Tractor dealers want to offer growers and spray contractors a battery-powered quadcopter for crop spraying. It is for fields that are too wet, steep or tall for a tractor. Two people take it to the field on a pickup, unfold it by hand without tools, and refill it and change its battery many times a day. It must not take off with an arm unlocked. It works in dust, rain and spray liquid.

It uses the dealers' existing battery: 267 × 120 mm in plan, 308 mm high, 13.2 kg, 68.4 V, 30 Ah, with its contacts under one long edge and a spring latch at each end.

The maker assembles farm machinery and has machining, sheet-metal, welding and paint shops. Outside firms supply forgings, rubber, extrusions, castings, composites, mouldings, wiring and electronics.

| Need | Target or limit |
|---|---|
| Yearly volume | 500 |
| Payload | 50 L, 50 kg |
| Mass without battery and liquid | at most 45 kg |
| Greatest thrust, fully loaded | at least 1.7 × take-off weight |
| Hover, fully loaded, on one battery | at least 8 min |
| Spray rate | at least 14 L/min, droplet size set in flight |
| Folded, propellers on | at most 1.8 × 1.3 × 1.0 m |
| Standing full on a side slope | 20° |
| Hard landing | 3 × full weight, shared by all feet |
| Filling opening | at least 80 mm clear |
| Air temperature | up to 35 °C |
| Cost of parts and assembly, without battery | at most US$7,500 |

---

**What the aircraft has to lift**

Liquid and battery come to 63.2 kg. I budget 34 kg for the rest, but a piece-by-piece estimate comes nearer 39 kg. I therefore carry 1,000 N as take-off weight: 250 N per rotor in hover, and at least 425 N at full thrust to meet 1.7. I set full thrust at 470 N.

A hard landing puts 3,000 N on the gear, or 750 N per leg.

**Rotor size from the hover time**

Ideal hover power is T^1.5/√(2ρA). A propeller of 1,370 mm sweeps 1.47 m², so four need 8.4 kW ideal. I estimate 11.6 kW from the battery. Its 2.05 kWh then lasts 10.6 min, or 9.5 min with pumps and atomizers drawing 1.3 kW. Propellers of 1,000 mm would need about 15.9 kW at the same efficiency and stop at 7.7 min, so they lose. Rotor centres 1,585 mm apart across the machine leave about 215 mm between tips.

If 470 N needs 2,500 rpm, hover needs about 1,820 rpm. Then 2,900 W / 191 rad/s = 15 N m at most, and full thrust needs up to about 29 N m. A 130 × 22 outrunner gives 17 N m rated and 38 N m peak, so it drives the propeller directly. A reducer would add wear and mass for nothing. Two 6003 bearings carry the shaft; the lower one takes the 470 N of lift.

**Folding into a pickup**

All arms lie at one height. If the front arms folded back, they would lie where the rear arms go. If the rear arms folded back, the machine would be about 2.35 m long. So all four fold forward on vertical pins, the rear by 122° and the front by 60°. Folded, it measures about 1,610 × 1,180 × 865 mm. The rear arms snap into nylon forks on the side beams, and the front arms are pinned to their bases.

**A hinge that cannot open in flight**

Full thrust bends the arm root with 470 N × 0.7 m = 329 N m. The closing face is 66 mm high. If the whole pull acts at mid-height, 33 mm below the top edge, pin and lock share 10 kN. Spread over the 38 mm between the cheeks, 5 kN bends the 10 mm pin to about 240 MPa and the lock shaft's half-round waist to about 290 MPa, so both are quenched and tempered 42CrMo4, which yields above 650 MPa.

The lock is an eccentric half-round that wedges into a hook and draws the faces shut. A plain drop-in pin would need play to go in, and that play would let the rotor rock. A spring plunger holds the lever shut. A Hall switch in the base sees the lever's magnet only when the hinge is closed and the lever is shut.

The arm is a carbon tube, 50 mm outside and 46 mm inside. At the collar's mouth, 470 N × 0.632 m over 3,480 mm³ gives 85 MPa. At the 26 mm cable openings the nominal stress is about 72 MPa, before the hole's own concentration.

**A frame from stock lengths**

A one-piece carbon shell would be lighter, but its tools and hand lay-up work against the cost aim. I use 25.4 × 63.5 × 1.6 mm aluminium box beams, sawn and drilled in jigs. The side beam is weakest at its fork holes: at most 470 N × 0.767 m over 3,510 mm³, or 103 MPa, against about 170 MPa yield for 6063-T6; fatigue at the holes is still to be worked out.

The corners are milled 6061 bases with tenons bonded and screwed into the beams. Each base is the same above and below, so one design serves left and right. At 1,000 of each a year, milling needs no casting tool.

**Balance and ground stance**

The tank sits between the beams, with the battery behind it. Counting the airframe as balanced, the full machine's centre of mass lies about 30 mm ahead of the rotors' middle, which costs the front pair under 4 % more thrust.

With the centre of mass about 620 mm up, vertical legs 374 mm apart would tip at 17°. Splayed by 14.5°, they stand 659 mm apart and tip at 28°. Each side is one bent 25.4 mm tube. Braces tie the sides together: 750 N × 143 mm / 330 mm = 325 N in each. Just below the brace, sideways bending puts 67 MPa in the leg; its fore-and-aft rake adds to that.

**Liquid from tank to droplet**

Pressure nozzles tie droplet size to flow. Spinning discs separate the two, so a rotary atomizer hangs under each rear motor. At 7 L/min, a 66 mm disc at 15,000 rpm needs 0.117 kg/s × 51.8 m/s × 0.033 m = 0.20 N m; its motor gives 0.25 N m.

Two centrifugal pumps hang below the tank, at the lowest point of the line, so they stay flooded. The tank is rotationally moulded HDPE with a 3.2 mm wall, because a blow mould is hard to pay back at 500 a year. Its filling neck leans 40° to the right, so a person can pour from the side, and is cut open to 99 mm.

**Moulded, cast and cut pieces**

Parts needed four or eight to a machine can earn tools. Controller housings and clamps are PA6-GF30, and motor mounts and decks are die-cast aluminium. These need draft and even walls, and bearing seats stay on turned parts. Brackets are laser-cut 5052 sheet.

The decks are A380. The mount is estimated at 134 MPa at full thrust, and its failure would drop the machine. A380 yields at 160 MPa, which allows 160 / 1.5 = 107 MPa. Walls a quarter thicker would add about 0.55 kg to the four mounts. They are therefore vacuum-cast in AlSi10MnMg and heat-treated to T6, which is dearer but yields at 210 MPa or more and allows 140 MPa. The estimate is only 4 % lower, so stress and fatigue must be calculated, and the walls thickened if needed.

Blades are PA6-CF30 moulded over a 7075 tang. A blade of about 0.33 kg pulls 0.33 × 0.29 m × 262² = 6.6 kN at 2,500 rpm. Even if all of it crossed the outermost keying hole, 45 mm² would see 146 MPa.

In moist glass-filled nylon, blade flutter may begin at about 2,600 rpm, little above the 2,500 rpm peak. Aircraft practice asks for about 15 % clearance, or 2,875 rpm. That takes (2,875 / 2,600)² = 1.22 times the stiffness in twist. Carbon-filled nylon is dearer, but about twice as stiff in bending; its gain in twist is to be tested. The tangs must be anodised before moulding, as carbon corrodes bare aluminium in spray liquid; this isn't in the model yet.

Motors, bearings, shaft seals, valves, radars, antennas and the carbon arm tubes are bought.

**Leads and hoses through the hinges**

The controllers sit on the arms, in the downwash. Only two supply leads and a signal lead then cross each hinge for the motor, instead of three phase leads and a sensor lead. Each lead has a plug and a loop before the hinge, since folding draws about 115 mm at the rear and 57 mm at the front. Rubber sleeves line the way, and a cord grip holds the leads in the tube. Rear arms also pass a spray hose.

On the ground a chafed lead could start a fire, and the battery alone would feed it 600 A for seconds. Each arm's feed therefore leaves the hub board through a 200 A fuse. Full thrust takes up to 29 N m × 262 rad/s = 7.6 kW, or 111 A, and the controller's peak is 150 A, three quarters of the fuse's rating.

**Assembly and service**

The two frame ends are built first and joined by the side beams. Gear, cradle, surround and nose follow. Each arm is finished at the bench, pinned on and given its propeller. The tank goes in last with its pumps, on four screws, and valved couplings let it out again. The outlet ring unscrews to free the strainer. The battery slides down two guides and latches.

**Check against the brief**

- Payload: the structure is sized for 50 kg. A rough sum of the tank's volume is close to 50 L with little headroom, and its top 10 mm lie above the filling mouth's lower edge; to be calculated up to that edge, enlarged if short, and tested by filling.
- Mass: 34 kg budgeted, about 39 kg estimated; met on either figure against 45 kg, to be weighed.
- Thrust: 4 × 470 / 1,000 = 1.88 against 1.7, but 470 N is only a target; the propeller's thrust in 35 °C air on a sagging battery is to be calculated, then tested.
- Hover: 10.6 min calculated, 9.5 min while spraying, both to a flat battery; how far it may be drained is to be asked of the dealers; to be tested.
- Spray rate and droplet size: the disc motors suffice at 14 L/min; pump pressure against the line's losses is to be calculated; to be tested.
- Folded size: met, about 1,610 × 1,180 × 865 mm against 1,800 × 1,300 × 1,000 mm.
- Side slope: met, 28° against 20°.
- Hard landing: 67 MPa from sideways bending alone; fore-and-aft bending, sockets and clamps to be calculated, whole gear to be drop-tested.
- Filling opening: met, 99 mm against 80 mm.
- Unfolding and battery change without tools: met. Take-off lockout: switches fitted, to be tested.
- Existing battery: plan size met, with 1 mm of play on each side; contacts and latches must be matched to the dealers' drawing.
- 35 °C air, dust, rain and spray liquid: to be tested, with spray solvents on the PC-ABS hub box. Full thrust held for minutes would overheat the controllers, so as they grow hot the flight controller limits all four together, but never below what hover needs.
- Volume: milling and sheet work suit 500 a year; whether the moulds pay back is to be costed.
- Cost: not costed; quotes must be set against US$7,500 before release. The aim is served by the stock-section frame, the reversible bases and the rotationally moulded tank.

Some weak spots remain. Losing one rotor loses the aircraft, so the flight controller holds it inside a mapped area clear of people, at no more than 7 m/s and 10 m above the ground, and stops the other rotors when one fails. It then falls for 1.4 s and travels 10 m. The area's edge stays 30 m from people, which leaves room for wind, a slope and the rotors' last push; some field edges may stay unsprayed, which the dealers have yet to be asked about. A blown arm fuse would also lose the aircraft, so the fuses must be tested at full thrust in a hot hub box, and on a shorted lead. A fault that draws little more than 200 A could still heat a lead for minutes before its fuse blows, so lead and fuse must be matched by their heating times. Blades and roots need a whirl test up to 2,875 rpm, and the cast motor mount needs a load test.

The tests of mount, blades and fuses hold up the release; the mapped area must work before the first customer flies.

design.py (build123d, millimetres) builds the pieces and their assembly, and ends with product, the parts list, where each made piece names the folder of its shop programs. Its other words: bodies: what moves as one, the first standing still; joins: how the copies of a body hold; joints: a tree, each at 0 in the pose drawn; flexible: thin and springy; stops: copies that meet at the end of a range; followers: pushed along until they touch; cables: drawn only; order: each copy with the way it comes from, and how far; show: about six seconds of the product at work; set: formed after fitting; limbs: a latch, tab or flap that bends as part of its piece; carries: the load of its use; yearly: how many are made in a year; spec: the ratings, loads, sizes and flows of such a product; drives: what moves each axis; tools: tool points with their payload; balances: it walks, flies, swims or balances. Part 1 of 5:

FILE: design.py
"""Agricultural sprayer quadcopter, 50 L: four folding arms, four direct-drive rotors, two rotary atomizers."""

import functools
import math

from build123d import *


# Layout
ARM_Z, ARM_ANGLE, ARM_LENGTH, CANT = 597, 38, 700, 4
ROOT_X, ROOT_Y = 241, 366  # middle of the face on which a hinge closes
CORNERS = {"rear right": (1, -1), "rear left": (-1, -1), "front right": (1, 1), "front left": (-1, 1)}
ROD_ARM = "front left"  # the arm that carries the rod antenna
REAR_FOLD, FRONT_FOLD = 122, 60  # all four arms fold forward

# Frame of box section, 1 x 2.5 inch
BEAM_W, BEAM_H, BEAM_WALL = 25.4, 63.5, 1.6
BEAM_TOP, BEAM_BOTTOM = ARM_Z + BEAM_H / 2, ARM_Z - BEAM_H / 2
SIDE_X, SIDE_END, END_Y, END_END = 218, 276, 362, 150
TENON_L, TENON_PLAY, TENON_SCREWS, TENON_LEAD = 64, 0.2, (16, 48), 1.5
CHANNEL_H, CHANNEL_WEB, CHANNEL_R, LEG_SPACER_D = 44, 2.5, 50, 14  # the hollow along the inside of a hinge base and its tenons
TENON_W, TENON_H = (size - 2 * BEAM_WALL - 2 * TENON_PLAY for size in (BEAM_W, BEAM_H))
MIDDLE_Y, MIDDLE_H = -115, 19.05
CRADLE_BOLT, CRADLE_TENONS = -160, [out - SIDE_END for out in TENON_SCREWS]
NUT_HOLE, NUT_HEAD = 7, (7.9, 0.6)  # rivet nut M5 with reduced head
FORK_Y, FORK_W, FORK_TAB, FORK_END, FORK_PLAY, FORK_NECK, FORK_RIB = -30, 28, 4, 7, 0.3, 18, 2.8
CLIP_T, CLIP_BEAD, CLIP_LIP, CLIP_ROOT = 4, 6.4, 2, 145  # the clip's jaws: each lip gives so far as the tube passes

# Hinge: x along the arm from the closing face, y toward the pin
HINGE_H, LUG_H, KNUCKLE_R, CORE_W = 66, 36, 12, 61
PIN, PIN_D, BUSH_D, BUSH_L, BUSH_FLANGE = (0, 46), 10, 12, 12, 1
LOCK, LOCK_D, LOCK_NECK, LOCK_TURN, LOCK_WEAR = (22, -50), 16, 12, 77, 16.5  # the lever goes so far past square as the cam wears
CAM_D, CAM_THROW, CAM_ANGLE, HOOK_Y, HOOK_L = 14, 0.9, -47, -32, 21  # the cam and the hook that it draws on
LOCK_DRIVE, LOCK_DRIVE_H, LOCK_BUSH_L, LOCK_HEAD = 8, 7, 14, (20, 2.5)
PIN_HEAD, PIN_FLATS, PIN_SHOULDER, PIN_RELIEF, PIN_L = 4, 13, 63, (6.2, 2.5), 79.5
COLLAR_L, SLEEVE_L, SLEEVE_D, TUBE_STOP, COLLAR_PIN, COLLAR_PIN_L, GRIP_AT = 44, 24, 59, 8, 56, 60, 22
LEVER_L, LEVER_W, LEVER_H, LEVER_Z = 120, 27, 14, HINGE_H / 2 + 0.3
STOP_R, STOP_D, STOP_TRACK, LEVER_RELIEF = 13, 5, 4.5, (86, 4.2)  # the lever's tip passes over the hinge pin
CATCH_R, CATCH_D, CATCH_LIFT, CATCH_STEP = 60, 4, 4, 5.5  # the pin that holds the shut lever, and the angle between its holes
PARK_R, PARK_ANGLE, PARK_D, PARK_LIFT, PARK_THREAD = 24, -17.5, 7, 6, 12  # the plunger under a front collar, which pins the folded arm to its base
PLUNGER_L = 14  # the thread of both plungers, as long as lever and cheek are thick
MAGNET_AT, MAGNET_D, MAGNET_H = (23, 8), 8, 5  # under the lever
SWITCH, SWITCH_D, SWITCH_WAY = (-24, 26), 10, 69  # across and up on the closing face
WAY_D, WAY_L, WAY_SHIFT, WAY_BORE, WAY_SLEEVE = 48, 100, {-1: -7, 1: 0}, 40, 24  # cable way through the rear and the front base, and its rubber lining
SLOTS = {1: LUG_H + 2 * BUSH_FLANGE + 0.05, -1: LUG_H + 0.3}  # between the collar's cheeks, at the pin and at the lock

# Arm
TUBE_D, TUBE_BORE, TUBE_L = 50, 46, 600
ESC_AT, ESC_L, ESC_W, ESC_FLOOR, ESC_TOP, ESC_SKIRT, ESC_WALL = 433, 144, 72, 26, 48, -8, 2.4
ESC_BOLTS = [(sx * 53, sy * 30.5) for sx in (-1, 1) for sy in (-1, 1)]
ESC_WAYS, ESC_WAY_D = (-40, 40), 26
ESC_BOARD, ESC_BOARD_Z, ESC_BOARD_T, ESC_NOTCH, ESC_PAD = (132, 64), 43, 2, (47.5, 25), (32, 62, 1)
ESC_SWITCH_H, ESC_BRIDGES, ESC_HIGH, ESC_LOW = 2.3, (-20.8, 0, 20.8), -12, 8  # the three half bridges, and the pair of transistors on the high and the low side of each
ESC_LEDGE, ESC_PROP_D = (1.2, 2.4), 4.4  # the step round the housing
ESC_POWER, ESC_SIGNAL, ESC_PHASES, ESC_SPRAY, ESC_PROBE = (-37, 5.6), -48, [(42, -7), (34, 0), (42, 7)], 48.5, (34.5, 8)  # where the leads meet the board
HEAVY_D, HEAVY_HOLE = 6.5, 4.6  # silicone lead 8 AWG, for the supply and the phases
ESC_BOARD_SCREWS = [(sx * 61, sy * 19) for sx in (-1, 1) for sy in (-1, 1)]
SINK_L, SINK_H, SINK_BASE, BAND_W, BAND_T, CLAMP_LUG, CLAMP_BOSS = 143, 12.5, 2.5, 30, 2.5, -26.5, -36
SINK_FINS, SINK_FIN, SINK_PITCH, SINK_MIDDLE = 6, 1.1, 3.7, 8  # on each side of the solid middle

# Motor mount: origin where the rotor's axis meets the arm's
MOUNT_TOP, MOUNT_BELT, MOUNT_BOTTOM, MOUNT_WALL, MOUNT_END = 28, 0, -44, 2, -185
MOUNT_PLAN = [(76, 33, 34), (34, 74, 34), (-34, 74, 34), (-104, 41, 60), (MOUNT_END, 41, 5)]
MOUNT_SOLE = [(52, 25, 14), (25, 53, 14), (-30, 53, 14), (-102, 33, 40), (MOUNT_END + 2, 33, 5)]
TAIL_X, TROUGH_TOP, TROUGH_CORE, TROUGH_WALL, MOUNT_PIN = -98, -6, -17, 2.4, -143  # the trough in which the tube is clamped
TAIL_GAP, TAIL_T, TAIL_RIBS, TAIL_RIB = 1, 3.5, (-180, -150, -136, -104), (3, 58, 12)  # the clamp stands clear of the rim
TAIL_BEAMS, TAIL_BEAM_T, TAIL_SCREW_Y, TAIL_BOSS, TAIL_PILLAR_TOP = (-165, -121), 5.5, 34, (8.6, 18), 16.5  # the two thick ribs that end in the screws' bosses
DECK_SCREWS = [(x, sy * TAIL_SCREW_Y) for x in TAIL_BEAMS for sy in (-1, 1)]
FOOT_SCREWS = [(sx * 24, sy * 24) for sx in (-1, 1) for sy in (-1, 1)]
DECK_T, PAD_Z, SKIRT_D, SKIRT_Z = 2.4, 33, 139, 47
PHASE_WAY, HOSE_WAY, STALK_AT = 54, -4, -56
PHASE_PLUGS, PROBE_PLUG = [(-68, y, 10) for y in (-13, 0, 13)], (-68, 0, 20)  # the motor's plugs lie in the open tub, and its leads reach them from the far side of the deck
DOWEL_R, DOWEL_D, DOWEL_SEAT = 11, 3, 6  # a dowel sets the stalk's lean
RIB_T, RIB_H = 2.8, 16  # round the stalk's bolt
RIBS = {37: (40, RIB_H), 90: (70, RIB_H), 155: (52, 9)}  # on each side: heading, length and height; the low pair runs into the trough's flanks

# Motor, 130 x 22 outrunner: all heights from the arm's axis
FOOT_D, FOOT_W, FOOT_H, SEAT_D, STATOR_Z, STATOR_H, STATOR_D = 84, 60, 8, 50, 56, 22, 130  # the foot is milled square
SHAFT_D, BEARING_D, BEARING_H, SPACER_L, LOW_BEARING, CARRIER_BORE = 17, 35, 10, 18, 42, 30  # BEARING 6003
BEARING_SPRING = 29, 34.6, 0.4, 1.7  # wave spring for a bore of 35: bore, outside, sheet and working height; 3.8 free
BEARING_PRESS, CIRCLIP_GROOVE, CIRCLIP_T = 0.025, (37, 1.6), 1.5  # the lower seat is N7, for a bearing with C4 clearance; DIN 472 35 x 1.5
CREEP_RING, CREEP_GROOVE = 1.5, (37.5, 2)  # O-ring 35 x 1.5 round the upper bearing
HIGH_BEARING = LOW_BEARING + BEARING_H + SPACER_L
BELL_UNDER = HIGH_BEARING + BEARING_H + SPACER_L
BELL_D, RING_BORE, RING_Z, RING_TOP, BELL_TOP = 143, 138, 49, 86, 110
VENTS, VENT_R, VENT_W, VENT_ARC = 6, 54, 11, 34
SPIGOT_D, SPIGOT_H, TIP_D = 22, 4, 10

# Propeller, 54 inch
PIVOT_R, BLADE_L, EYE_R, EYE_H, FLARE = 65, 620, 20, 12, 15
EYE_WEB, EYE_END, NECK_BLUNT, WEDGE = 6.2, 25, (2, 60), (19.5, 8, 66)  # the solid wedge behind the eye: its two radii, and the distance between them
TANG_T, TANG_COVER, TANG_BORE, TANG_KEYS, TANG_KEY_D = 6.35, 3, 14, (19, 31, 43, 55), 7  # the metal tang inside the wedge, and the holes that key it
TANG_PINS, EYE_BUSH_L = ((17, 0), (3, 65)), 6  # diameter and station of the mould's pins that hold the tang
HUB_T, HUB_PLATE_T, BLADE_WASHER_T, BLADE_BUSH_D = 6, 4.76, 1, 12
BLADE_SPRING, SHIM_T, WASHER_T = (12.2, 20, 0.4, 1.2), 0.3, 1.6  # a wave spring, 1.6 free, between two shims; a plain washer M8
WAVE_GAP = BLADE_SPRING[-1] + 2 * SHIM_T
HUB_GAP = EYE_H + 2 * BLADE_WASHER_T + WAVE_GAP
BLADE_Z = BELL_TOP + HUB_T + WAVE_GAP + BLADE_WASHER_T + EYE_H / 2
HUB_SCREWS = [(sx * 12, sy * 12) for sx in (-1, 1) for sy in (-1, 1)]
STOP_NOSE, STOP_NOSE_R = 34, 8  # the middle block's ends stop the blades
BLADE_FOLD = 90 - FLARE + math.degrees(math.acos((EYE_R + STOP_NOSE_R) / (PIVOT_R - STOP_NOSE)))
# station, leading edge, trailing edge, pitch angle, thickness. The thickness is kept far out, for stiffness in torsion
BLADE_NECK = [(EYE_END, 27, -27, 0, EYE_WEB), (40, 30, -37, 5, 6.2), (60, 34, -51, 12, 6.3), (80, 37, -65, 17, 6.6), (98, 39, -77, 19, 6.8)]
BLADE_SPAN = [BLADE_NECK[-1], (185, 40, -69, 18, 6.8), (270, 37, -61, 16, 6.6), (355, 33, -54, 14, 6.5), (440, 28, -46, 12, 6.5), (525, 22, -38, 10.5, 6.4), (610, 15, -31, 9, 5.6)]
BLADE_TIP = [BLADE_SPAN[-1], (616, 11, -30.5, 9, 4.4), (BLADE_L, 3, -29, 9, 2.4)]
# Share of the chord, then of the thickness inboard and outboard. The inner blade is full, and stiff; between two stations the mass moves to the nose, against flutter
BLADE_FULLNESS, BLADE_SHIFT = [(0, 0, 0), (0.03, 0.58, 0.58), (0.1, 0.92, 0.95), (0.22, 1, 1), (0.44, 1, 0.44), (0.72, 0.8, 0.1), (1, 0, 0)], (150, 355)
ROTOR_POSE = {"rear right": (29, 73, 64), "rear left": (13, 87, 86), "front right": (-12, -82, -74), "front left": (-11, -92, -96)}

# Landing gear
GEAR_D, GEAR_WALL, GEAR_BEND, GEAR_SPLAY, GEAR_RAKE = 25.4, 1.5, 64, 14.5, {-1: 10, 1: 17}
LEG_X, LEG_Y, LEG_Z = 187, {-1: -294, 1: 362}, ARM_Z - HINGE_H / 2
ARCH_Z, ARCH_Y, FOOT_Y = 130, (-100, 236), (-208, 344)
SOCKET_D, SOCKET_L, SOCKET_SOLID, SOCKET_BOLT, SOCKET_THREAD = 34, 70, 28, 52, 16
SOCKET_SEAT = 12, 1.2  # the spot faces for the cross bolt
BRACE_D, BRACE_WALL, BRACE_Z, CLAMP_T, CLAMP_GAP = 19.05, 1.2, 234, 3, 1
CLAMP_FACE, CLAMP_POST, CLAMP_SCREW_POST, BRACE_BOLT = 3.5, 14, 16, 33

# Tank: facets as a point and a normal; those that face right come on the left too, where the shoulder is cut lower
TANK_WALL, TANK_X, TANK_TOP, NECK_Y = 3.2, 212, 800, 110
TANK_BACK, TANK_FLOOR, WAIST_X = -84, 338, 180
CAP_TILT, CAP_AT, CAP_D, CAP_H, NECK_D, NECK_L = 40, (248, NECK_Y, 820), 132, 30, 115, 30
TANK_CROWN = [((TANK_X, 0, 0), (1, 0, 0)), ((0, 0, TANK_TOP), (0, 0, 1)), ((0, 0, BEAM_TOP), (0, 0, -1)), ((0, -100, 0), (0, -1, 0)), ((0, 305, 0), (0, 1, 0)),
              ((TANK_X, -48, 0), (2, -1, 0)), ((TANK_X, 240, 0), (1, 1, 0)), ((TANK_X, 0, 752), (1, 0, 1)), ((-TANK_X, 0, 732), (-1, 0, 1)), ((95, 0, TANK_TOP), (1, 0, 4)), ((0, 305, 762), (0, 1, 1.2)),
              ((-186, -100, 732), (-1, -1.4, 1)), ((186, -100, 752), (1, -1.4, 1))]
TANK_SUMP = [((WAIST_X, 0, 0), (1, 0, 0)), ((0, 0, 680), (0, 0, 1)), ((0, 0, TANK_FLOOR), (0, 0, -1)), ((0, TANK_BACK + 12, 0), (0, -1, 0)), ((0, 285, 0), (0, 1, 0)),
             ((WAIST_X, 245, 0), (1, 1, 0)), ((WAIST_X, 0, 590), (4, 0, -1)), ((0, TANK_BACK, 530), (0, -10, -7)), ((0, 285, 375), (0, 1, -1)),
             ((90, 0, TANK_FLOOR), (math.tan(math.radians(CAP_TILT)), 0, -1))]
RAIL, RAIL_T, RAIL_L, RAIL_BOLT, RAIL_DROP = 22.225, 3.175, 240, 95, 13  # the angles on which the tank lies
TANK_SCREWS, TANK_WASHER_T = [(sx * 191.5, NECK_Y + sy * 60) for sx in (-1, 1) for sy in (-1, 1)], 2  # from under the rails into the tank's shoulders
FLOOR_NUT_HEAD, RAIL_SEAT_D = (10, 1), 12  # the head of a nut in the tank's wall, and its spot face in the rail
RECESS_W, POCKET_X, POCKET_Z, POCKET = 284, 62, 722, (90, 112, 18)
PANEL, PANEL_Y = (170, 200, 1.5), 46  # the low panel on the tank's top
OUTLET_D, OUTLET_L, OUTLET_PORT, OUTLET_T = 64, 26, 10.5, 3
NECK_PITCH, THREAD_H, THREAD_PLAY, THREAD_Z, THREAD_FLANK, CAP_LUGS, LUG_ARC = 6, 3, 0.7, -13, 20, (30, 150, 270), 16  # the necks' thread and the caps' lugs
LEVEL_AT = (0, 190)

# Pump: z along its shaft, from the back plate's dry face toward the inlet
SHEET, BEND_R, BEND_K = 2.28, 3, 0.43
EDGE_BREAK = 0.3  # cut edges of pieces that are too large to tumble
PUMP_X, PUMP_Y, PUMP_Z, BRACKET_W, PUMP_PLATE = 128, 182, 246, 72, 4  # the pumps are the lowest point of the spray line, and stay flooded
BRACKET_SCREWS = [(sx * 72, PUMP_Y + sy * 24) for sx in (-1, 1) for sy in (-1, 1)]
PUMP_SCREWS, PUMP_PILOT, PUMP_DRAIN, PUMP_GLAND = [(29, 0), (0, 29), (-29, 0), (0, -29)], (20, 1.5), 2.6, (27, 42)
SEAT_Z, SHAFT_SEAT, SHAFT_SEAL = 5, (18, 4), (20, 11)  # mechanical seal for a shaft of 8: its seat, and its bellows, 14 free
PUMP_BORE, PUMP_DEPTH, PUMP_BARB, IMPELLER_Z, IMPELLER_HUB = 46, 30, 54, SEAT_Z + SHAFT_SEAT[1] + SHAFT_SEAL[1], 5
PUMP_LEAD, PUMP_RIM, PUMP_RING = (1.6, 18), (3, 6), (44.8, 1.8)  # the O-ring's lead-in: length and angle; the heights of the back plate's pilot and rim; the O-ring
PUMP_OUT, OUTLET_ROOT = (19.2, 46, 27.5), (10.4, 29)  # the mouth of the tangential outlet, which points up; the width and length of its root
NIPPLE_D, SUCTION_D = 9, 13  # for hoses 8 x 10 and 12 x 16
BARB_H, BARB_L, BARB_CLAMP = 0.6, 5, 8.5  # each nipple's barb, and the middle of the clamp behind it
ELBOW_KNEE, ELBOW_TAIL, SUCTION_X, STRAINER_H = 19, 38, 32, 60  # the elbows aim down at the bends before the pumps' inlets

# Atomizer: z up its stalk, from the mount's sole
STALK_LEAN, STALK_HEADING, STALK_D, STALK_END = 7.5, 64, 25.4, -174
HOUSING_D, HOUSING_END, GUARD_T, GUARD_D, GUARD_Z, DISC_D = 48, -266, 3, 86, -288, 66
GUARD_SCREW_R, GUARD_FLOOR_R, FEED_R, FEED_L, VALVE_R, VALVE_L, VALVE_Z = 24, 35.6, 29, 16, 38, 76, -128
VALVE_COIL = 28, 26
DISH_H, DISH_T, DISH_EYE, DISH_SEAT = 5.8, 1.6, 26, 2.6
SPIN_D, SPIN_L, LEAD_Z, LEAD_D = 36, 56, STALK_END - 24, 7  # the motor, and where its lead leaves the housing
COOLER_L, COOLER_ROOT, COOLER_FIN, COOLER_PITCH, COOLER_LOBE, EAR_T = 54, 40, 1.3, 12, 8, 3  # the motor's finned sleeve: length, fins' root, thickness and angle, and the screws' lobes
SPIN_SCREWS = [(-9.5, 0), (9.5, 0)]

# Covers and what they hide
COVER_WALL, RIM_Z, COVER_X = 2.4, 630.7, 210
BAY_FRONT, BAY_BACK, BAY_W, BAY_DECK, BAY_SKIRT, FIN_TOP = -130, -385, 284, 682, 585, 728
POST, POST_Z, DATA_AT, BAY_CREASE = (179, -305), 704, (136, 606), (1.2, 20)
TRAY_T, HOOD_TOP, WELL_D = 1.9, 700, 9
GASKET_T, GASKET_FIT, GASKET_W = 1, 0.8, 3.5  # flat gaskets, free and squeezed
HOOD_PLAN = [(198, 318, 10), (198, 378, 30), (140, 470, 40), (70, 520, 30)]
STRUT_FOOT, STRUT_HEAD, STRUT_W = (END_END - TENON_SCREWS[1], END_Y), (84, 478), 18  # two struts prop the nose tray
HOOD_SCREWS = [(sx * x, y) for x, y in ((112, 396), STRUT_HEAD) for sx in (-1, 1)]
CASE_Y, CASE, CASE_BOARD, CASE_LEDGE = 428, (121, 77, 30), (104, 60), 15
DAMPER_D, DAMPER_HOLE, DAMPER_T, CASE_VENT = 7.5, 4.3, 2, (30, 440)  # the board floats in four grommets; a membrane lets the barometer breathe
CASE_SCREWS = [(sx * 69, sy * 22) for sx in (-1, 1) for sy in (-1, 1)]
CASE_BOARD_SCREWS = [(sx * 47, sy * 25) for sx in (-1, 1) for sy in (-1, 1)]
NOSE_Y, CAMERA_H, LAMP_X, NOSE_WAY, NOSE_WAY_D = 502, 34, 38, (0, 412), 25  # the radar hangs under the camera
CRADLE_X, CRADLE_Z, CRADLE_Y, CRADLE_LIP = 146, 500, (-274, -122), (164, 13)  # the lip roofs the hub box's front seal
BATTERY, BATTERY_Y, GUIDE_Z, GUIDE_H = (267, 120), -192, 510, 116  # the battery, 267 x 120 x 308, slides down between the guides, onto the socket under its front edge
GUIDE_SCREWS, STRIKE = [(sy * 22, z) for sy in (-1, 1) for z in (14, 42)], (94, 18, 3)  # the strike for the battery's spring latch: its height, lead-in and wall
PLUG_AT, PLUG_SCREW, PLUG_POLE, POLE_D, POLE_L = (78, -143), 34, 9, 8, 24
HUB_AT, HUB_BOX, HUB_BOARD, HUB_BOARD_Z, HUB_BOARD_T = (52, -172), (150, 100, 41), (132, 88), 11, 2
HUB_WALL, HUB_FOAM, HUB_DRAIN = 2.2, (5, 3, 2), (8, (0, 0))  # the foam seal's width, and its thickness free and squeezed; the drain valve
HUB_BOX_SCREWS = [(sx * 81, sy * 22) for sx in (-1, 1) for sy in (-1, 1)] + [(0, sy * 56) for sy in (-1, 1)]
HUB_BOARD_SCREWS = [(sx * 61, sy * 36) for sx in (-1, 1) for sy in (-1, 1)]
HUB_ARMS = 36, 47, 5.5  # the arm leads' pads: plus and minus along x, and to each side
HUB_FUSES = [(0, y) for y in (-32, -18, -4, 10)]  # one for each arm's plus lead
HUB_SIGNAL, HUB_SWITCH = (48, 16), (34, -20)  # the plugs of the arms' signal leads and of the rear lock switches
HUB_PLUGS = {"flight board": (-42, 25), "flow meter": (-24.5, 25), "level switch": (-15, 25), "rear radar": (-5.5, 25), "terrain radar": (-59.5, 25), "right pump": (-19, 33), "left pump": (-41, 33)}
HUB_WAY_D, HUB_WAY_Z, HUB_FRONT_WAY = 30, 22, -30
REAR_RADAR_Y, SENSOR_SCREW, METER_X, METER_SCREW, BOARD_T = -249, 45, 34, 14, 1.6
TERRAIN_AT, TERRAIN_SCREW = (-80, -141), 25  # the radar that holds the height over the crop
CRADLE_WINDOWS = [(76, 84, 12, (-92, -218)), (56, 30, 10, (98, -247))]  # they drain the bay

BLEND, COVE = 0.8, 1.3  # inside corners of mouldings and castings: at ribs, and between walls
SHUT_OFF = 4  # the lean of an edge along which the halves of a mould shut on each other
PITCH = {3: 0.5, 4: 0.7, 5: 0.8, 6: 1, 8: 1.25, 10: 1.5, 12: 1.75}
CLEAR = {3: 3.4, 4: 4.5, 5: 5.5, 6: 6.6, 8: 9}
UP = (Align.CENTER, Align.CENTER, Align.MIN)
DOWN = (Align.CENTER, Align.CENTER, Align.MAX)


def sin(degrees):
    return math.sin(math.radians(degrees))


def cos(degrees):
    return math.cos(math.radians(degrees))


def tan(degrees):
    return math.tan(math.radians(degrees))


def polar(radius, angle, centre=(0, 0)):
    return centre[0] + radius * cos(angle), centre[1] + radius * sin(angle)


def outline(corners, plane=Plane.XY):
    """A face through corners (x, y), or (x, y, radius) where the corner is round."""
    points, spans = [Vector(c[0], c[1]) for c in corners], []
    for k, (corner, here) in enumerate(zip(corners, points)):
        back, on = (points[k - 1] - here).normalized(), (points[(k + 1) % len(points)] - here).normalized()
        radius, half = corner[2] if len(corner) > 2 else 0, back.get_angle(on) / 2
        run = radius / tan(half)
        spans.append((here + back * run, here + (back + on).normalized() * (radius / sin(half) - radius) if radius else None, here + on * run))
    edges = []
    for (start, middle, end), following in zip(spans, spans[1:] + spans[:1]):
        edges += [Edge.make_three_point_arc(start, middle, end)] if middle is not None else []
        edges += [Edge.make_line(end, following[0])] if (following[0] - end).length > 1e-6 else []
    face = Face(Wire(edges))
    return plane * (face if face.normal_at().Z > 0 else -face)


def inset(corners, by, least=0.6):
    """The corners of an outline that lies so much further in; round ones keep the least radius."""
    points, out = [Vector(c[0], c[1]) for c in corners], []
    hand = math.copysign(1, sum(a.cross(b).Z for a, b in zip(points, points[1:] + points[:1])))
    for k, (corner, here) in enumerate(zip(corners, points)):
        a, b = (here - points[k - 1]).normalized(), (points[(k + 1) % len(points)] - here).normalized()
        moved = here + Vector(0, 0, hand).cross(a + b) * (by / (1 + a.dot(b)))
        radius = corner[2] if len(corner) > 2 else 0
        out.append((moved.X, moved.Y, max(radius - by * hand * math.copysign(1, a.cross(b).Z), least) if radius else 0))
    return out


def level(corners, z):
    return outline(corners, Plane.XY.offset(z))


def drafted(corners, z0, z1, draft=1.0):
    """The two sections of a body that has the outline at z0 and narrows toward z1."""
    return [level(corners, z0), level(inset(corners, abs(z1 - z0) * tan(draft)), z1)]


def oblong(length, width, radius=0, centre=(0, 0)):
    return [(centre[0] + sx * length / 2, centre[1] + sy * width / 2, radius) for sx, sy in ((1, -1), (1, 1), (-1, 1), (-1, -1))]


def about_x(half):
    return half + [(c[0], -c[1], *c[2:]) for c in half[::-1]]


def about_y(half):
    return half + [(-c[0], *c[1:]) for c in half[::-1]]


def section(corners):
    """The half section (radius, z) of a round piece."""
    return outline(corners, Plane.XZ)


def post(d, z0, z1, at=(0, 0), draft=0.0):
    """A round of diameter d at z0 that narrows toward z1."""
    plane, height = Plane((*at, z0), z_dir=(0, 0, z1 - z0)), abs(z1 - z0)
    return Solid.make_cone(d / 2, d / 2 - height * tan(draft), height, plane) if draft else Solid.make_cylinder(d / 2, height, plane)


def tapped(d, depth):
    """A blind tapped hole from z = 0 down, drilled three pitches deeper than its thread."""
    core, floor = math.floor((d - PITCH[d]) * 10 + 0.51) / 20, -depth - 3 * PITCH[d]
    return Solid.revolve(section([(0, 1), (d / 2, 1), (d / 2, -depth), (core, -depth), (core, floor), (0, floor - core * tan(20))]), 360, Axis.Z)


def tube_notch(radius, z, x0, x1, flare=3):
    """The room of a tube along x, open toward z."""
    side, foot = radius * cos(flare), math.copysign(radius * sin(flare), -z)
    mouth = side + abs(z - foot) * tan(flare)
    points = [Vector(x0, y, h) for y, h in ((side, foot), (mouth, z), (-mouth, z), (-side, foot))]
    rim = [Edge.make_line(a, b) for a, b in zip(points, points[1:])] + [Edge.make_three_point_arc(points[3], (x0, 0, math.copysign(radius, -z)), points[0])]
    return Solid.extrude(Face(Wire(rim)), (x1 - x0, 0, 0))


def ring_profile(bore, outside, z0, z1, edge=0.3):
    a, b = bore / 2, outside / 2
    return [(a + edge, z0), (b - edge, z0), (b, z0 + edge), (b, z1 - edge), (b - edge, z1), (a + edge, z1), (a, z1 - edge), (a, z0 + edge)]


def lead_in(d, z, way, at=(0, 0), size=0.5):
    """The chamfer at the mouth of a bore that runs from z along way."""
    return Solid.make_cone(d / 2 + size, d / 2 - 0.1, size + 0.1, Plane((*at, z), z_dir=(0, 0, way)))


def nipple(d, root, tip, at=(0, 0)):
    """A hose nipple along z: a plain shank for the clamp, and a barb before it."""
    r, way = d / 2, math.copysign(1, tip - root)
    back, crest = tip - way * BARB_L, tip - way * (BARB_L - 0.6)
    return Pos(*at) * Solid.revolve(section([(0, root), (r, root), (r, back), (r + BARB_H, back), (r + BARB_H, crest), (r - 0.3, tip), (0, tip)]), 360, Axis.Z)


def sharp_edges(part):
    """The edges along which two faces meet at an angle, each with the faces' normals."""
    normals = {}
    for face in part.faces():
        for edge in face.edges():
            normals.setdefault(edge, []).append(face.normal_at(edge @ 0.5))
    return {edge: n for edge, n in normals.items() if len(n) == 2 and n[0].get_angle(n[1]) > 45}


def inside_corners(part):
    return [edge for edge, n in sharp_edges(part).items() if part.is_inside(edge @ 0.5 + (n[0] - n[1]) * 0.02)]


def cut_edges(sheet):
    """The edges that the laser leaves on both faces of a sheet."""
    return [edge for edge in sharp_edges(sheet) if abs(edge.length - SHEET) > 0.01]


# ---------------------------------------------------------------- frame and hinges

def box_beam(length, width, height):
    with BuildPart() as beam:
        with BuildSketch(Plane.YZ):
            RectangleRounded(width, height, BEAM_WALL)
            Rectangle(width - 2 * BEAM_WALL, height - 2 * BEAM_WALL, mode=Mode.SUBTRACT)
        extrude(amount=length / 2, both=True)
    return beam.part


NUT_SEATS = ([Pos(y, 0, BEAM_H / 2) for y in (FORK_Y, MIDDLE_Y, CRADLE_BOLT)] + [Pos(y, 0, -BEAM_H / 2) * Rot(X=180) for y in (FORK_Y, CRADLE_BOLT)]
             + [Pos(NECK_Y + side * RAIL_BOLT, wall * BEAM_W / 2, BEAM_H / 2 - RAIL_DROP) * Rot(X=-90 * wall) for wall in (1, -1) for side in (1, -1)])
MIDDLE_SCREWS = [(side * SIDE_X, 5, 10.5) for side in (1, -1)] + [(METER_X + side * METER_SCREW, 4, 8.5) for side in (1, -1)]  # place, size, and the hole that lets the head through the upper wall


def make_side_beam():
    """Drilled on both sides, so that one piece serves right and left."""
    with BuildPart() as beam:
        add(box_beam(2 * SIDE_END, BEAM_W, BEAM_H))
        with Locations([(side * (SIDE_END - out), 0) for side in (1, -1) for out in TENON_SCREWS]):
            Hole(CLEAR[6] / 2)
        add([seat * post(d, 0, -depth) for seat in NUT_SEATS for d, depth in ((NUT_HOLE, BEAM_WALL), (NUT_HEAD[0] + 0.1, NUT_HEAD[1]))], mode=Mode.SUBTRACT)
    return beam.part


def make_end_beam():
    with BuildPart() as beam:
        add(box_beam(2 * END_END, BEAM_W, BEAM_H))
        with Locations([(side * (END_END - out), 0) for side in (1, -1) for out in TENON_SCREWS]):
            Hole(CLEAR[6] / 2)
    return beam.part


def make_middle_beam():
    with BuildPart() as beam:
        add(box_beam(2 * SIDE_X + BEAM_W, BEAM_W, MIDDLE_H))
        chamfer([edge for end in beam.faces().filter_by(Axis.X) for edge in end.edges()], EDGE_BREAK)
        for x, d, well in MIDDLE_SCREWS:
            add([post(well, 0, MIDDLE_H, (x, 0)), post(CLEAR[d], 0, -MIDDLE_H, (x, 0))], mode=Mode.SUBTRACT)
    return beam.part


RAIL_SEATS = [(y - NECK_Y, 0, SIDE_X - BEAM_W / 2 - x) for x, y in TANK_SCREWS if x > 0]


def make_tank_rail():
    """The heads of the tank's rivet nuts lie on two spot faces, so that each screw clamps metal on metal and draws nothing on the tank's wall."""
    with BuildPart() as rail:
        extrude(outline([(0, 0), (RAIL, 0), (RAIL, RAIL_T), (RAIL_T, RAIL_T), (RAIL_T, RAIL), (0, RAIL)], Plane.YZ), RAIL_L / 2, both=True)
        with Locations([(side * RAIL_BOLT, RAIL_DROP) for side in (1, -1)]):
            Hole(CLEAR[5] / 2)
        add([Pos(at) * Rot(X=-90) * post(d, 0, depth) for at in RAIL_SEATS for d, depth in ((RAIL_SEAT_D, FLOOR_NUT_HEAD[1]), (CLEAR[6], RAIL_T))], mode=Mode.SUBTRACT)
    return rail.part


def base_place(end, x, y, radius=0):
    """A place on the right of the frame, y counted toward the rear (-1) or the front (1), as that end's hinge sees it."""
    return (*polar(end * (y - ROOT_Y), 90 - end * ARM_ANGLE, polar(x - ROOT_X, -end * ARM_ANGLE)), radius)


CAM = polar(CAM_THROW, CAM_ANGLE, LOCK)
PARK, PARK_HOLE = (polar(PARK_R, PARK_ANGLE + fold, PIN) for fold in (0, FRONT_FOLD))
LOCK_WAY = math.degrees(math.atan2(LOCK[0] - PIN[0], PIN[1] - LOCK[1]))  # the heading in which the cam leaves the hook as the arm folds


def along_lock(along, across, radius=0):
    return (*polar(across, LOCK_WAY + 90, polar(along, LOCK_WAY, LOCK)), radius)


def base_outlines(end):
    """The plan of a base's block, and of its middle layer with the lug and the hook."""
    half, side_tip, end_tip, inner = TENON_W / 2, SIDE_END - TENON_L, END_END - TENON_L, PIN[1] - KNUCKLE_R
    crotch = [(SIDE_X - half, SIDE_END + 7, 7), (LEG_X - 11, SIDE_END + 7, 6), (LEG_X - 11, END_Y - half, 10)] if end < 0 else [(SIDE_X - half, END_Y - half, 40)]
    back = [(SIDE_X + half, SIDE_END + 20, 10), (SIDE_X + half, side_tip, 2), (SIDE_X - half, side_tip, 2), *crotch, (end_tip, END_Y - half, 2), (end_tip, END_Y + half, 2), (190, END_Y + half, 20)]
    back = [base_place(end, *corner) for corner in back[::-end]]
    hook = [along_lock(-22, 0.75, 20), along_lock(8, 0.75), along_lock(HOOK_L, 3.2, 3), (LOCK[0] + 15, HOOK_Y, 5), (0, HOOK_Y)]
    wall = polar(PIN[1] - CORE_W / 2, FRONT_FOLD - 90, PIN)  # a nose on the lug ends the front arm's fold, and has the hole for its parking pin
    ear = PIN[1] - CORE_W / 2 - PARK_R * cos(90 + PARK_ANGLE)
    tip = polar(PARK_R * sin(90 + PARK_ANGLE) + ear, FRONT_FOLD, wall)
    nose = [(8, inner, 3), (*polar(4, FRONT_FOLD, wall), 2), (*tip, ear), (*polar(2 * ear, FRONT_FOLD + 90, tip), ear)]
    knuckle = nose if end > 0 else [(KNUCKLE_R, inner, 5.5), (KNUCKLE_R, PIN[1] + KNUCKLE_R, KNUCKLE_R)]
    return outline([*back, (0, -38), (0, CORE_W / 2)]), outline([*back, *hook, (0, inner), *knuckle, (-4, PIN[1] + KNUCKLE_R, KNUCKLE_R)])


def tenon_line(end, which, out, across):
    """A line across the tenon for the side beam (0) or the end beam (1), so far out from its shoulder."""
    return [base_place(end, *((END_END - out, END_Y + side * across) if which else (SIDE_X + side * across, SIDE_END - out)))[:2] for side in (1, -1)]


def channel_runs(end, short=0):
    """The two straight runs of the channel's centre of curvature, each from beyond a tenon's tip; at the rear they stop at the leg's ear."""
    x, y = (middle + TENON_W / 2 - CHANNEL_WEB - CHANNEL_R - short for middle in (SIDE_X, END_Y))
    side_stop, end_stop = (SIDE_END - 8 - short, LEG_X - 26 - short) if end < 0 else (y, x)
    runs = [(x, SIDE_END - TENON_L - CHANNEL_R - 2), (x, side_stop)], [(END_END - TENON_L - CHANNEL_R - 2, y), (end_stop, y)]
    return [[base_place(end, *at)[:2] for at in run] for run in runs]


def hinge_base(end):
    """The same above and below, so that it serves on the left when turned over. Its tenons are bonded into the beams, with two screws in each flange."""
    (block, lugs), top, flange = base_outlines(end), HINGE_H / 2, TENON_H / 2
    with BuildPart() as base:
        extrude(block, top, both=True)
        extrude(lugs, LUG_H / 2, both=True)
        for which in (0, 1):
            step = tenon_line(end, which, 0, 14) + tenon_line(end, which, TENON_L + 1, 14)[::-1]
            extrude([level(step, flange), level(step, -flange - 4)], 4, mode=Mode.SUBTRACT)
            tip = tenon_line(end, which, TENON_L, 14)
            across = Plane((*tip[0], 0), x_dir=Vector(tenon_line(end, which, 0, 14)[0]) - Vector(tip[0]), z_dir=Vector(tip[1]) - Vector(tip[0]))
            extrude([outline([(-1, way * (flange - TENON_LEAD - 1)), (TENON_LEAD, way * flange), (-1, way * flange)], across) for way in (1, -1)], 28, mode=Mode.SUBTRACT)
            add([post(6, -top, top, tenon_line(end, which, out, 0)[0]) for out in TENON_SCREWS], mode=Mode.SUBTRACT)
        with BuildSketch():
            for start, stop_at in channel_runs(end):
                SlotArc(Edge.make_line(start, stop_at), 2 * CHANNEL_R)
        extrude(amount=CHANNEL_H / 2, both=True, mode=Mode.SUBTRACT)
        add([post(BUSH_D, -top, top, PIN), post(CAM_D, -top, top, CAM), post(CLEAR[8], -top, top, base_place(end, LEG_X, abs(LEG_Y[end]))[:2])], mode=Mode.SUBTRACT)
        add([lead_in(BUSH_D, way * LUG_H / 2, -way, PIN, 0.3) for way in (1, -1)], mode=Mode.SUBTRACT)
        add(Rot(Y=-90) * post(WAY_D, -1, WAY_L, (0, WAY_SHIFT[end])), mode=Mode.SUBTRACT)
        add([Rot(Y=-90) * post(SWITCH_D + 0.1, -1, SWITCH_WAY, (way * SWITCH[1], SWITCH[0])) for way in (1, -1)], mode=Mode.SUBTRACT)
    return base.part


def make_rear_hinge_base():
    return hinge_base(-1)


def make_front_hinge_base():
    with BuildPart() as base:
        add(hinge_base(1))
        add([post(PARK_D + 0.1, -LUG_H, LUG_H, PARK_HOLE)] + [lead_in(PARK_D + 0.1, way * LUG_H / 2, -way, PARK_HOLE) for way in (1, -1)], mode=Mode.SUBTRACT)
    return base.part


STOP_PIN = polar(STOP_R, 90 - (LOCK_TURN - LOCK_WEAR) / 2, LOCK)
CATCH_HOLES = [polar(CATCH_R, 90 + LOCK_WEAR - k * CATCH_STEP, LOCK) for k in range(6)]  # from one to the next the cam draws 0.07
COLLAR_PLAN = [(-KNUCKLE_R, PIN[1] + KNUCKLE_R, KNUCKLE_R), (-KNUCKLE_R, PIN[1] - KNUCKLE_R, 5.5), (0, PIN[1] - KNUCKLE_R), (0, -58), (10, -64, 10), (34, -64, 12), (COLLAR_L, -48, 12), (COLLAR_L, 38), (5, PIN[1] + KNUCKLE_R, KNUCKLE_R)]
COLLAR_CORES, COLLAR_CORE_D, COLLAR_CORE_L = [(sy * 24, sz * 25.5) for sy in (1, -1) for sz in (1, -1)], 10, 38  # they lighten its corners


def make_arm_collar():
    """The moving half of a hinge. Its cheeks fork over the base's lug and hook; the arm tube is bonded in and pinned."""
    top, core = HINGE_H / 2, CORE_W / 2
    with BuildPart() as collar:
        extrude(outline(COLLAR_PLAN), top, both=True)
        add(Rot(Y=90) * post(SLEEVE_D, COLLAR_L, COLLAR_L + SLEEVE_L))
        for side, slot in SLOTS.items():
            extrude(outline(oblong(60, slot, 0, (side * (core + 30), 0)), Plane.YZ), 60, both=True, mode=Mode.SUBTRACT)
        mouth = COLLAR_L + SLEEVE_L
        add([Rot(Y=90) * s for s in (post(WAY_D, -1, mouth), post(TUBE_D + 0.1, TUBE_STOP, mouth), lead_in(TUBE_D + 0.1, mouth, -1, size=1))], mode=Mode.SUBTRACT)
        add([Rot(Y=90) * post(COLLAR_CORE_D, 0, COLLAR_CORE_L, (z, y)) for y, z in COLLAR_CORES], mode=Mode.SUBTRACT)
        add([post(PIN_D, -top, top, PIN), post(LOCK_D, -top, top, LOCK), post(PARK_THREAD, -top, top, PARK), post(6, -top, top, (COLLAR_PIN, 0))], mode=Mode.SUBTRACT)
        for way in (1, -1):
            add([lead_in(PIN_D, way * top, -way, PIN), lead_in(LOCK_D, way * top, -way, LOCK)], mode=Mode.SUBTRACT)
            add([post(STOP_D, way * top, way * (top - 8), STOP_PIN)] + [post(CATCH_D + 0.1, way * top, way * (top - CATCH_LIFT), at) for at in CATCH_HOLES], mode=Mode.SUBTRACT)
    return collar.part


def make_hinge_pin():
    """Its lock nut draws the collar's cheeks onto the bushes' flanges, and takes up their play."""
    r, (relief, wide) = PIN_D / 2 - 0.02, PIN_RELIEF
    with BuildPart() as pin:
        revolve(section([(0, PIN_HEAD), (7, PIN_HEAD), (7.75, PIN_HEAD - 0.75), (7.75, 0), (r, 0), (r, 0.5 - PIN_SHOULDER), (r - 0.5, -PIN_SHOULDER), (relief / 2, -PIN_SHOULDER), (relief / 2, -PIN_SHOULDER - wide),
                         (4, -PIN_SHOULDER - wide), (4, 0.8 - PIN_L), (3.2, -PIN_L), (0, -PIN_L)]))
        with GridLocations(PIN_FLATS + 10, 0, 2, 1):
            Box(10, 20, PIN_HEAD, align=UP, mode=Mode.SUBTRACT)
    return pin.part


WAIST = LUG_H / 2 + 0.5


def cam_centre(hand):
    """As the shaft sees it, whose x lies along the lever."""
    return polar(CAM_THROW, hand * (CAM_ANGLE - 90))


def lock_shaft_blank():
    r, neck, foot, tip, (head, under) = LOCK_D / 2 - 0.02, LOCK_NECK / 2 - 0.02, -HINGE_H / 2, LEVER_Z + LOCK_DRIVE_H, LOCK_HEAD
    with BuildPart() as shaft:
        revolve(section([(0, foot - under), (head / 2 - 0.75, foot - under), (head / 2, foot - under + 0.75), (head / 2, foot), (r, foot), (r, WAIST), (neck, WAIST), (neck, tip - 0.5), (neck - 0.5, tip), (0, tip)]))
        add(Pos(Z=tip) * tapped(5, 9), mode=Mode.SUBTRACT)
    return shaft.part


def cam_shaft(hand):
    """Its waist is half of an eccentric round. Open, the flat slips past the base's hook; shutting wedges the round into the hook and draws the hinge's faces tight."""
    with BuildPart() as shaft:
        add(lock_shaft_blank())
        with BuildSketch():
            Circle(LOCK_D)
            with Locations(cam_centre(hand)):
                Circle(CAM_D / 2, mode=Mode.SUBTRACT)
            with Locations((0, hand * LOCK_D / 2)):
                Rectangle(2 * LOCK_D, LOCK_D)
        extrude(amount=WAIST, both=True, mode=Mode.SUBTRACT)
        with Locations((0, 0, LEVER_Z - 0.2)), GridLocations(0, LOCK_DRIVE + 10, 1, 2):
            Box(20, 10, 10, align=UP, mode=Mode.SUBTRACT)
    return shaft.part


def make_lock_shaft():
    return cam_shaft(1)


def make_left_lock_shaft():
    return cam_shaft(-1)


def lever_faces():
    """The lever's plan, its two windows, the seat for the shaft's flats and the track of the stop pin."""
    track = Edge.make_three_point_arc(*(polar(STOP_R, k * ((LOCK_TURN + LOCK_WEAR) / 2 - math.degrees(0.2 / STOP_R))) for k in (-1, 0, 1)))
    windows = [outline(oblong(24, 9, 4.5, (x, 0))) for x in (38, 84)]
    return outline(oblong(LEVER_L, LEVER_W, 9, (LEVER_L / 2 - LEVER_W / 2, 0))), windows, outline(oblong(17.4, LOCK_DRIVE + 0.05, 4)), SlotArc(track, STOP_D + 0.4).face()


MAGNET_SEATS = [(MAGNET_AT[0], side * MAGNET_AT[1]) for side in (1, -1)]


def make_lock_lever():
    """The magnet goes in the seat on the frame's side: the switch there sees it only when the hinge is closed and the lever shut."""
    plan, windows, seat, track = lever_faces()
    with BuildPart() as lever:
        extrude(plan, LEVER_H)
        extrude(windows, LEVER_H, mode=Mode.SUBTRACT)
        extrude(seat, LOCK_DRIVE_H, mode=Mode.SUBTRACT)
        extrude(track, STOP_TRACK, (0, 0, 1), mode=Mode.SUBTRACT)
        add([post(MAGNET_D + 0.1, 0, MAGNET_H + 0.2, at) for at in MAGNET_SEATS], mode=Mode.SUBTRACT)
        Hole(CLEAR[5] / 2)
        with Locations((CATCH_R, 0)):
            Hole(4)
        extrude(outline(oblong(LEVER_L, 2 * LEVER_W, 0, (LEVER_RELIEF[0] + LEVER_L / 2, 0))), LEVER_RELIEF[1], mode=Mode.SUBTRACT)
    return lever.part


FORK_SKEW = 90 + ARM_ANGLE - REAR_FOLD  # the fork stands square to the folded arm
FORK_SEAT = PIN[1] + Vector(polar(PIN[1], 90 - ARM_ANGLE, (ROOT_X - SIDE_X, -ROOT_Y - FORK_Y))).dot(Vector(polar(1, -FORK_SKEW)))

def fork_saddle():
    """The side beam's room, which runs askew through the fork."""
    def room(z):
        face, half = (BEAM_W / 2 + FORK_PLAY) / cos(FORK_SKEW) + z * tan(FORK_SKEW), BEAM_H / 2 + FORK_PLAY + z * tan(0.6)
        return level(about_x([(-12, half), (face, half, 1)]), z).outer_wire()

    return Solid.make_loft([room(way * FORK_W / 2) for way in (-1, 1)], ruled=True)


def fork_envelope():
    """It trims the ends of the fork's two tabs."""
    half = FORK_W / 2 + 1
    return Solid.extrude(outline([(-FORK_END, 0), *about_x([(half * tan(SHUT_OFF) - FORK_END, half), (FORK_SEAT + 40, half)])], Plane.XZ.offset(-50)), (0, -100, 0))


def arm_fork_moulding():
    """The clip of a folded rear arm: two springy jaws on a ribbed web, which straddles the side beam. The tube snaps in and out with about 80 N, which is 40 N at the motor."""
    seat, tab, half, bore = FORK_SEAT, BEAM_H / 2 + FORK_PLAY + FORK_TAB, FORK_W / 2, TUBE_D / 2 + 0.1
    bead, lean = (TUBE_D + CLIP_BEAD) / 2, half * tan(0.6)
    lip = math.degrees(math.asin((bead - CLIP_LIP) / bead))
    plan = about_x([(-FORK_END - 1, tab), (20, tab, 6), (seat - 62, FORK_NECK, 40), (seat - 20.5, FORK_NECK)])
    plan.insert(len(plan) // 2, (seat - 28, 0))
    jaw = section([(bore, 0), (bore + lean, -half), (bore + CLIP_T, -half), (bore + CLIP_T + lean, 0), (bore + CLIP_T, half), (bore + lean, half)])
    with BuildPart() as fork:
        add(Pos(seat, 0) * Rot(Z=lip) * Solid.revolve(jaw, 360 - 2 * lip, Axis.Z))
        for way in (1, -1):
            loft(drafted(plan, 0, way * half, 1), ruled=True)
            add([post(CLIP_BEAD, 0, way * half, polar(bead, side * lip, (seat, 0)), 0.6) for side in (1, -1)])
        for way, side in ((1, 1), (1, -1), (-1, 1), (-1, -1)):
            back, rib = BEAM_W / 2 + 4.1 + 0.7 * way, FORK_RIB / 2
            pocket = [(back, rib, 1.5), (seat - 29, rib, 1.5), (seat - 25.4, FORK_NECK - FORK_RIB, 1.5), (seat - 62.4, FORK_NECK - FORK_RIB, 42), (back, tab - FORK_RIB + 0.8, 1.5)]
            loft(drafted([(x, side * y, r) for x, y, r in pocket], way * half, way * 1.5, 1), ruled=True, mode=Mode.SUBTRACT)
        fillet(inside_corners(fork.part), BLEND)
        add(fork_saddle(), mode=Mode.SUBTRACT)
        add(fork_envelope(), mode=Mode.INTERSECT)
    return fork.part


def make_arm_fork():
    with BuildPart() as fork:
        add(arm_fork_moulding())
        add(Rot(X=90) * post(CLEAR[5], -50, 50), mode=Mode.SUBTRACT)
    return fork.part


# ---------------------------------------------------------------- landing gear

LEG_RAKE = {end: math.degrees(math.atan(tan(rake) * cos(GEAR_SPLAY))) for end, rake in GEAR_RAKE.items()}  # in the hoop's own plane


def hoop_corners():
    """The hoop's centre line in its own plane: x along the machine, y up from the sockets' faces."""
    def depth(z):
        return (z - LEG_Z) / cos(GEAR_SPLAY)

    floor, arch = depth(GEAR_D / 2), depth(ARCH_Z)
    tops = {end: (LEG_Y[end] + end * SOCKET_SOLID * sin(LEG_RAKE[end]), -SOCKET_SOLID * cos(LEG_RAKE[end])) for end in (-1, 1)}
    heels = {end: (LEG_Y[end] - end * floor * tan(LEG_RAKE[end]), floor) for end in (-1, 1)}
    return [tops[-1], heels[-1], (FOOT_Y[0], floor), (ARCH_Y[0], arch), (ARCH_Y[1], arch), (FOOT_Y[1], floor), heels[1], tops[1]]


HOOP_BOLTS = [(LEG_Y[end] + end * SOCKET_BOLT * sin(LEG_RAKE[end]), -SOCKET_BOLT * cos(LEG_RAKE[end])) for end in (-1, 1)]


def make_gear_hoop():
    corners = hoop_corners()
    with BuildPart() as hoop:
        with BuildLine() as path:
            FilletPolyline(*corners, radius=GEAR_BEND)
        with BuildSketch(Plane(corners[0], z_dir=Vector(corners[1]) - Vector(corners[0]))):
            Circle(GEAR_D / 2)
            Circle(GEAR_D / 2 - GEAR_WALL, mode=Mode.SUBTRACT)
        sweep(path=path.wire())
        add([post(CLEAR[5], -20, 20, at) for at in HOOP_BOLTS], mode=Mode.SUBTRACT)
    return hoop.part


def socket_face(side, end):
    """The slanted face of a leg socket, whose leg runs down z and whose cross bolt lies along x."""
    return Plane((0, 0, 0), z_dir=(sin(GEAR_SPLAY), side * end * cos(GEAR_SPLAY) * sin(LEG_RAKE[end]), cos(GEAR_SPLAY) * cos(LEG_RAKE[end])))


def socket(face, solid, length):
    """A turned socket for a tube of one inch, bolted by its slanted face."""
    r, bore = SOCKET_D / 2, GEAR_D / 2 + 0.05
    with BuildPart() as part:
        revolve(section([(0, 10), (r, 10), (r, 8 - length), (r - 2, -length), (bore + 0.5, -length), (bore, 0.5 - length), (bore, -solid), (0, -solid)]))
        split(bisect_by=face, keep=Keep.BOTTOM)
        add(face * tapped(8, SOCKET_THREAD), mode=Mode.SUBTRACT)
    return part.part


def leg_socket(side, end):
    with BuildPart() as part:
        add(socket(socket_face(side, end), SOCKET_SOLID, SOCKET_L))
        seats = [post(SOCKET_SEAT[0], way * (SOCKET_D / 2 - SOCKET_SEAT[1]), way * 20) for way in (1, -1)]
        add([Pos(Z=-SOCKET_BOLT) * Rot(Y=90) * hole for hole in (post(CLEAR[5], -20, 20), *seats)], mode=Mode.SUBTRACT)
    return part.part


def make_rear_right_leg_socket():
    return leg_socket(*CORNERS["rear right"])


def make_rear_left_leg_socket():
    return leg_socket(*CORNERS["rear left"])


def make_front_right_leg_socket():
    return leg_socket(*CORNERS["front right"])


def make_front_left_leg_socket():
    return leg_socket(*CORNERS["front left"])


BRACE_X = LEG_X + (LEG_Z - BRACE_Z) * tan(GEAR_SPLAY)
BRACE_HALF, BRACE_HOLES = round(BRACE_X) - 18, [side * round(BRACE_X - BRACE_BOLT, 1) for side in (1, -1)]
BRACE_DIP = math.degrees(math.asin(sin(GEAR_SPLAY) * (cos(LEG_RAKE[1]) + cos(LEG_RAKE[-1])) / 2))  # how far the brace is off square to the leg


def make_gear_brace():
    with BuildPart() as brace:
        with BuildSketch(Plane.YZ):
            Circle(BRACE_D / 2)
            Circle(BRACE_D / 2 - BRACE_WALL, mode=Mode.SUBTRACT)
        extrude(amount=BRACE_HALF, both=True)
        add([Rot(X=90) * post(CLEAR[4], -12, 12, (x, 0)) for x in BRACE_HOLES], mode=Mode.SUBTRACT)
    return brace.part


def along_brace(along, across, radius=0):
    return (*polar(across, 90 + BRACE_DIP, polar(along, BRACE_DIP)), radius)


CLAMP_SCREWS = [(19, 32), (19, -32), (-19, 0), along_brace(43, -16)[:2]]


def clamp_flange(hand):
    """It follows the tubes, with a lug at each screw."""
    side, lug, end, brace = 16.5, 23.5, 37, 13.4
    corners = [(-side, -end, 1), (lug, -end, 4), (lug, -28, 3), (side, -23, 2), (side, -9.8, 2), along_brace(34, -brace, 2), along_brace(39, -20.5, 3), along_brace(48, -20.5, 4), along_brace(48, brace, 1),
               (side, 17.9, 2), (side, 23, 2), (lug, 28, 3), (lug, end, 4), (-side, end, 1), (-side, 9, 2), (-lug, 4, 3), (-lug, -4, 3), (-side, -9, 2)]
    return [(x, -hand * y, r) for x, y, r in corners]


def clamp_envelope(hand):
    return Solid.make_loft([face.outer_wire() for face in drafted(clamp_flange(hand), CLAMP_GAP / 2, 18, 3)], ruled=True)


def brace_clamp(hand):
    """Half of a tee clamp: the leg runs along y, the brace leaves toward +x. The screws go through half B and form their threads in the posts of half A; a bolt through the brace takes the legs' spread."""
    def rounds(grow):
        return [Rot(X=90) * post(GEAR_D + 2 * grow, -38, 38), Rot(Z=-hand * BRACE_DIP) * Rot(Y=90) * post(BRACE_D + 2 * grow, 0, 54)]

    screws, bolt, gap = [(x, -hand * y) for x, y in CLAMP_SCREWS], polar(BRACE_BOLT, -hand * BRACE_DIP), CLAMP_GAP / 2
    with BuildPart() as clamp:
        add(rounds(CLAMP_T))
        extrude(outline(clamp_flange(hand)), CLAMP_FACE)
        add(post(10, gap, CLAMP_POST, bolt, 2))
        if hand > 0:
            add([post(7.8, gap, CLAMP_SCREW_POST, at, 1) for at in screws])
        add(clamp_envelope(hand), mode=Mode.INTERSECT)
        add([*rounds(0), post(CLEAR[4] + 0.2, CLAMP_POST, gap, bolt, 1)], mode=Mode.SUBTRACT)
        add([post(2.9, gap, CLAMP_SCREW_POST, at, 0.6) if hand > 0 else post(3.8, gap, CLAMP_FACE, at) for at in screws], mode=Mode.SUBTRACT)
    return clamp.part


def make_brace_clamp_a():
    return brace_clamp(1)


def make_brace_clamp_b():
    return brace_clamp(-1)


# ---------------------------------------------------------------- speed controller on the arm

ESC_PLAN, ESC_RIM = oblong(ESC_L, ESC_W, 6), ESC_TOP - GASKET_FIT


def notched(length, width):
    """An outline that passes inside the housing's four bosses."""
    x, y = ESC_NOTCH
    return about_y([(x, -width / 2, 2), (x, -y, 2), (length / 2, -y, 3), (length / 2, y, 3), (x, y, 2), (x, width / 2, 2)])


def gasket(plan, windows, holes, thickness=GASKET_T):
    """Cut from sheet, and drawn free. holes: the diameter and place of each."""
    with BuildPart() as part:
        extrude(outline(plan), thickness)
        for window in windows:
            extrude(outline(window), thickness, mode=Mode.SUBTRACT)
        for d, at in holes:
            add(post(d, 0, thickness, at), mode=Mode.SUBTRACT)
    return part.part


ESC_GASKET = inset(ESC_PLAN, 0.3), [notched(ESC_L - 2 * GASKET_W - 0.6, ESC_W - 2 * GASKET_W - 0.6)], [(4.2, at) for at in ESC_BOLTS]


def make_controller_gasket():
    return gasket(*ESC_GASKET)


def make_controller_housing():
    """A saddle on the tube with a tray above it for the board; six posts hold the transistors up against the gap pad."""
    floor = ESC_FLOOR + ESC_WALL
    with BuildPart() as housing:
        for z in (ESC_RIM, ESC_SKIRT):
            loft(drafted(ESC_PLAN, ESC_FLOOR, z, 1), ruled=True)
        loft(drafted(inset(ESC_PLAN, -ESC_LEDGE[0]), ESC_FLOOR, ESC_FLOOR + ESC_LEDGE[1], 2), ruled=True)
        loft(drafted(inset(ESC_PLAN, ESC_WALL), ESC_RIM, floor, 1), ruled=True, mode=Mode.SUBTRACT)
        loft(drafted(inset(ESC_PLAN, ESC_WALL), ESC_SKIRT, ESC_FLOOR, 1), ruled=True, mode=Mode.SUBTRACT)
        for at in ESC_BOLTS:
            add([post(8.8, ESC_FLOOR, z, at, 0.6) for z in (ESC_RIM, ESC_SKIRT)])
            add([post(3.2 + 2 * tan(0.5) * abs(z - ESC_FLOOR), z, ESC_FLOOR, at, 0.5) for z in (ESC_RIM, ESC_SKIRT)], mode=Mode.SUBTRACT)
        for at in ESC_BOARD_SCREWS:
            add(post(6.6, floor, ESC_BOARD_Z, at, 1))
            add(post(2.5, ESC_BOARD_Z, floor + 1, at, 0.6), mode=Mode.SUBTRACT)
        add([post(ESC_PROP_D, floor, ESC_BOARD_Z, (x, y), 1) for x in (ESC_HIGH, ESC_LOW) for y in ESC_BRIDGES])
        add(tube_notch(TUBE_D / 2, -30, -ESC_L, ESC_L), mode=Mode.SUBTRACT)
        add([post(ESC_WAY_D, ESC_FLOOR, floor, (x, 0)) for x in ESC_WAYS], mode=Mode.SUBTRACT)
        fillet(inside_corners(housing.part), BLEND)
    return housing.part


def sink_section():
    """Fins between two low edges for the screws, and a solid middle, which is tapped."""
    half, corners = ESC_W / 2 - 0.5, []
    for x in [SINK_MIDDLE / 2 + k * SINK_PITCH for k in range(SINK_FINS, 0, -1)]:
        corners += [(x, SINK_BASE), (x, SINK_H), (x - SINK_FIN, SINK_H), (x - SINK_FIN, SINK_BASE)]
    return about_y([(half, 0), (half, SINK_BASE), *corners, (SINK_MIDDLE / 2, SINK_BASE), (SINK_MIDDLE / 2, SINK_H)])


def make_controller_heat_sink():
    with BuildPart() as sink:
        extrude(outline(sink_section(), Plane.YZ), SINK_L / 2, both=True)
        with Locations(ESC_BOLTS):
            Hole(CLEAR[4] / 2)
        Hole(2)
    return sink.part


def band_envelope():
    return Solid.make_loft([face.outer_wire() for face in drafted(oblong(BAND_W, 90), -16, BAND_T + 1, 3)], ruled=True)


def make_controller_band():
    """The saddle across the fins, where a foam holder is put over the folded blades for transport."""
    half = ESC_W / 2
    with BuildPart() as band:
        extrude(outline(about_y([(half + 2.2, -16), (half + 2, BAND_T, 5)]), Plane.YZ), BAND_W / 2, both=True)
        extrude(outline(about_y([(half + 0.4, -17), (half - 0.2, 0, 2.8)]), Plane.YZ), BAND_W, both=True, mode=Mode.SUBTRACT)
        add(band_envelope(), mode=Mode.INTERSECT)
        Hole(CLEAR[4] / 2)
    return band.part
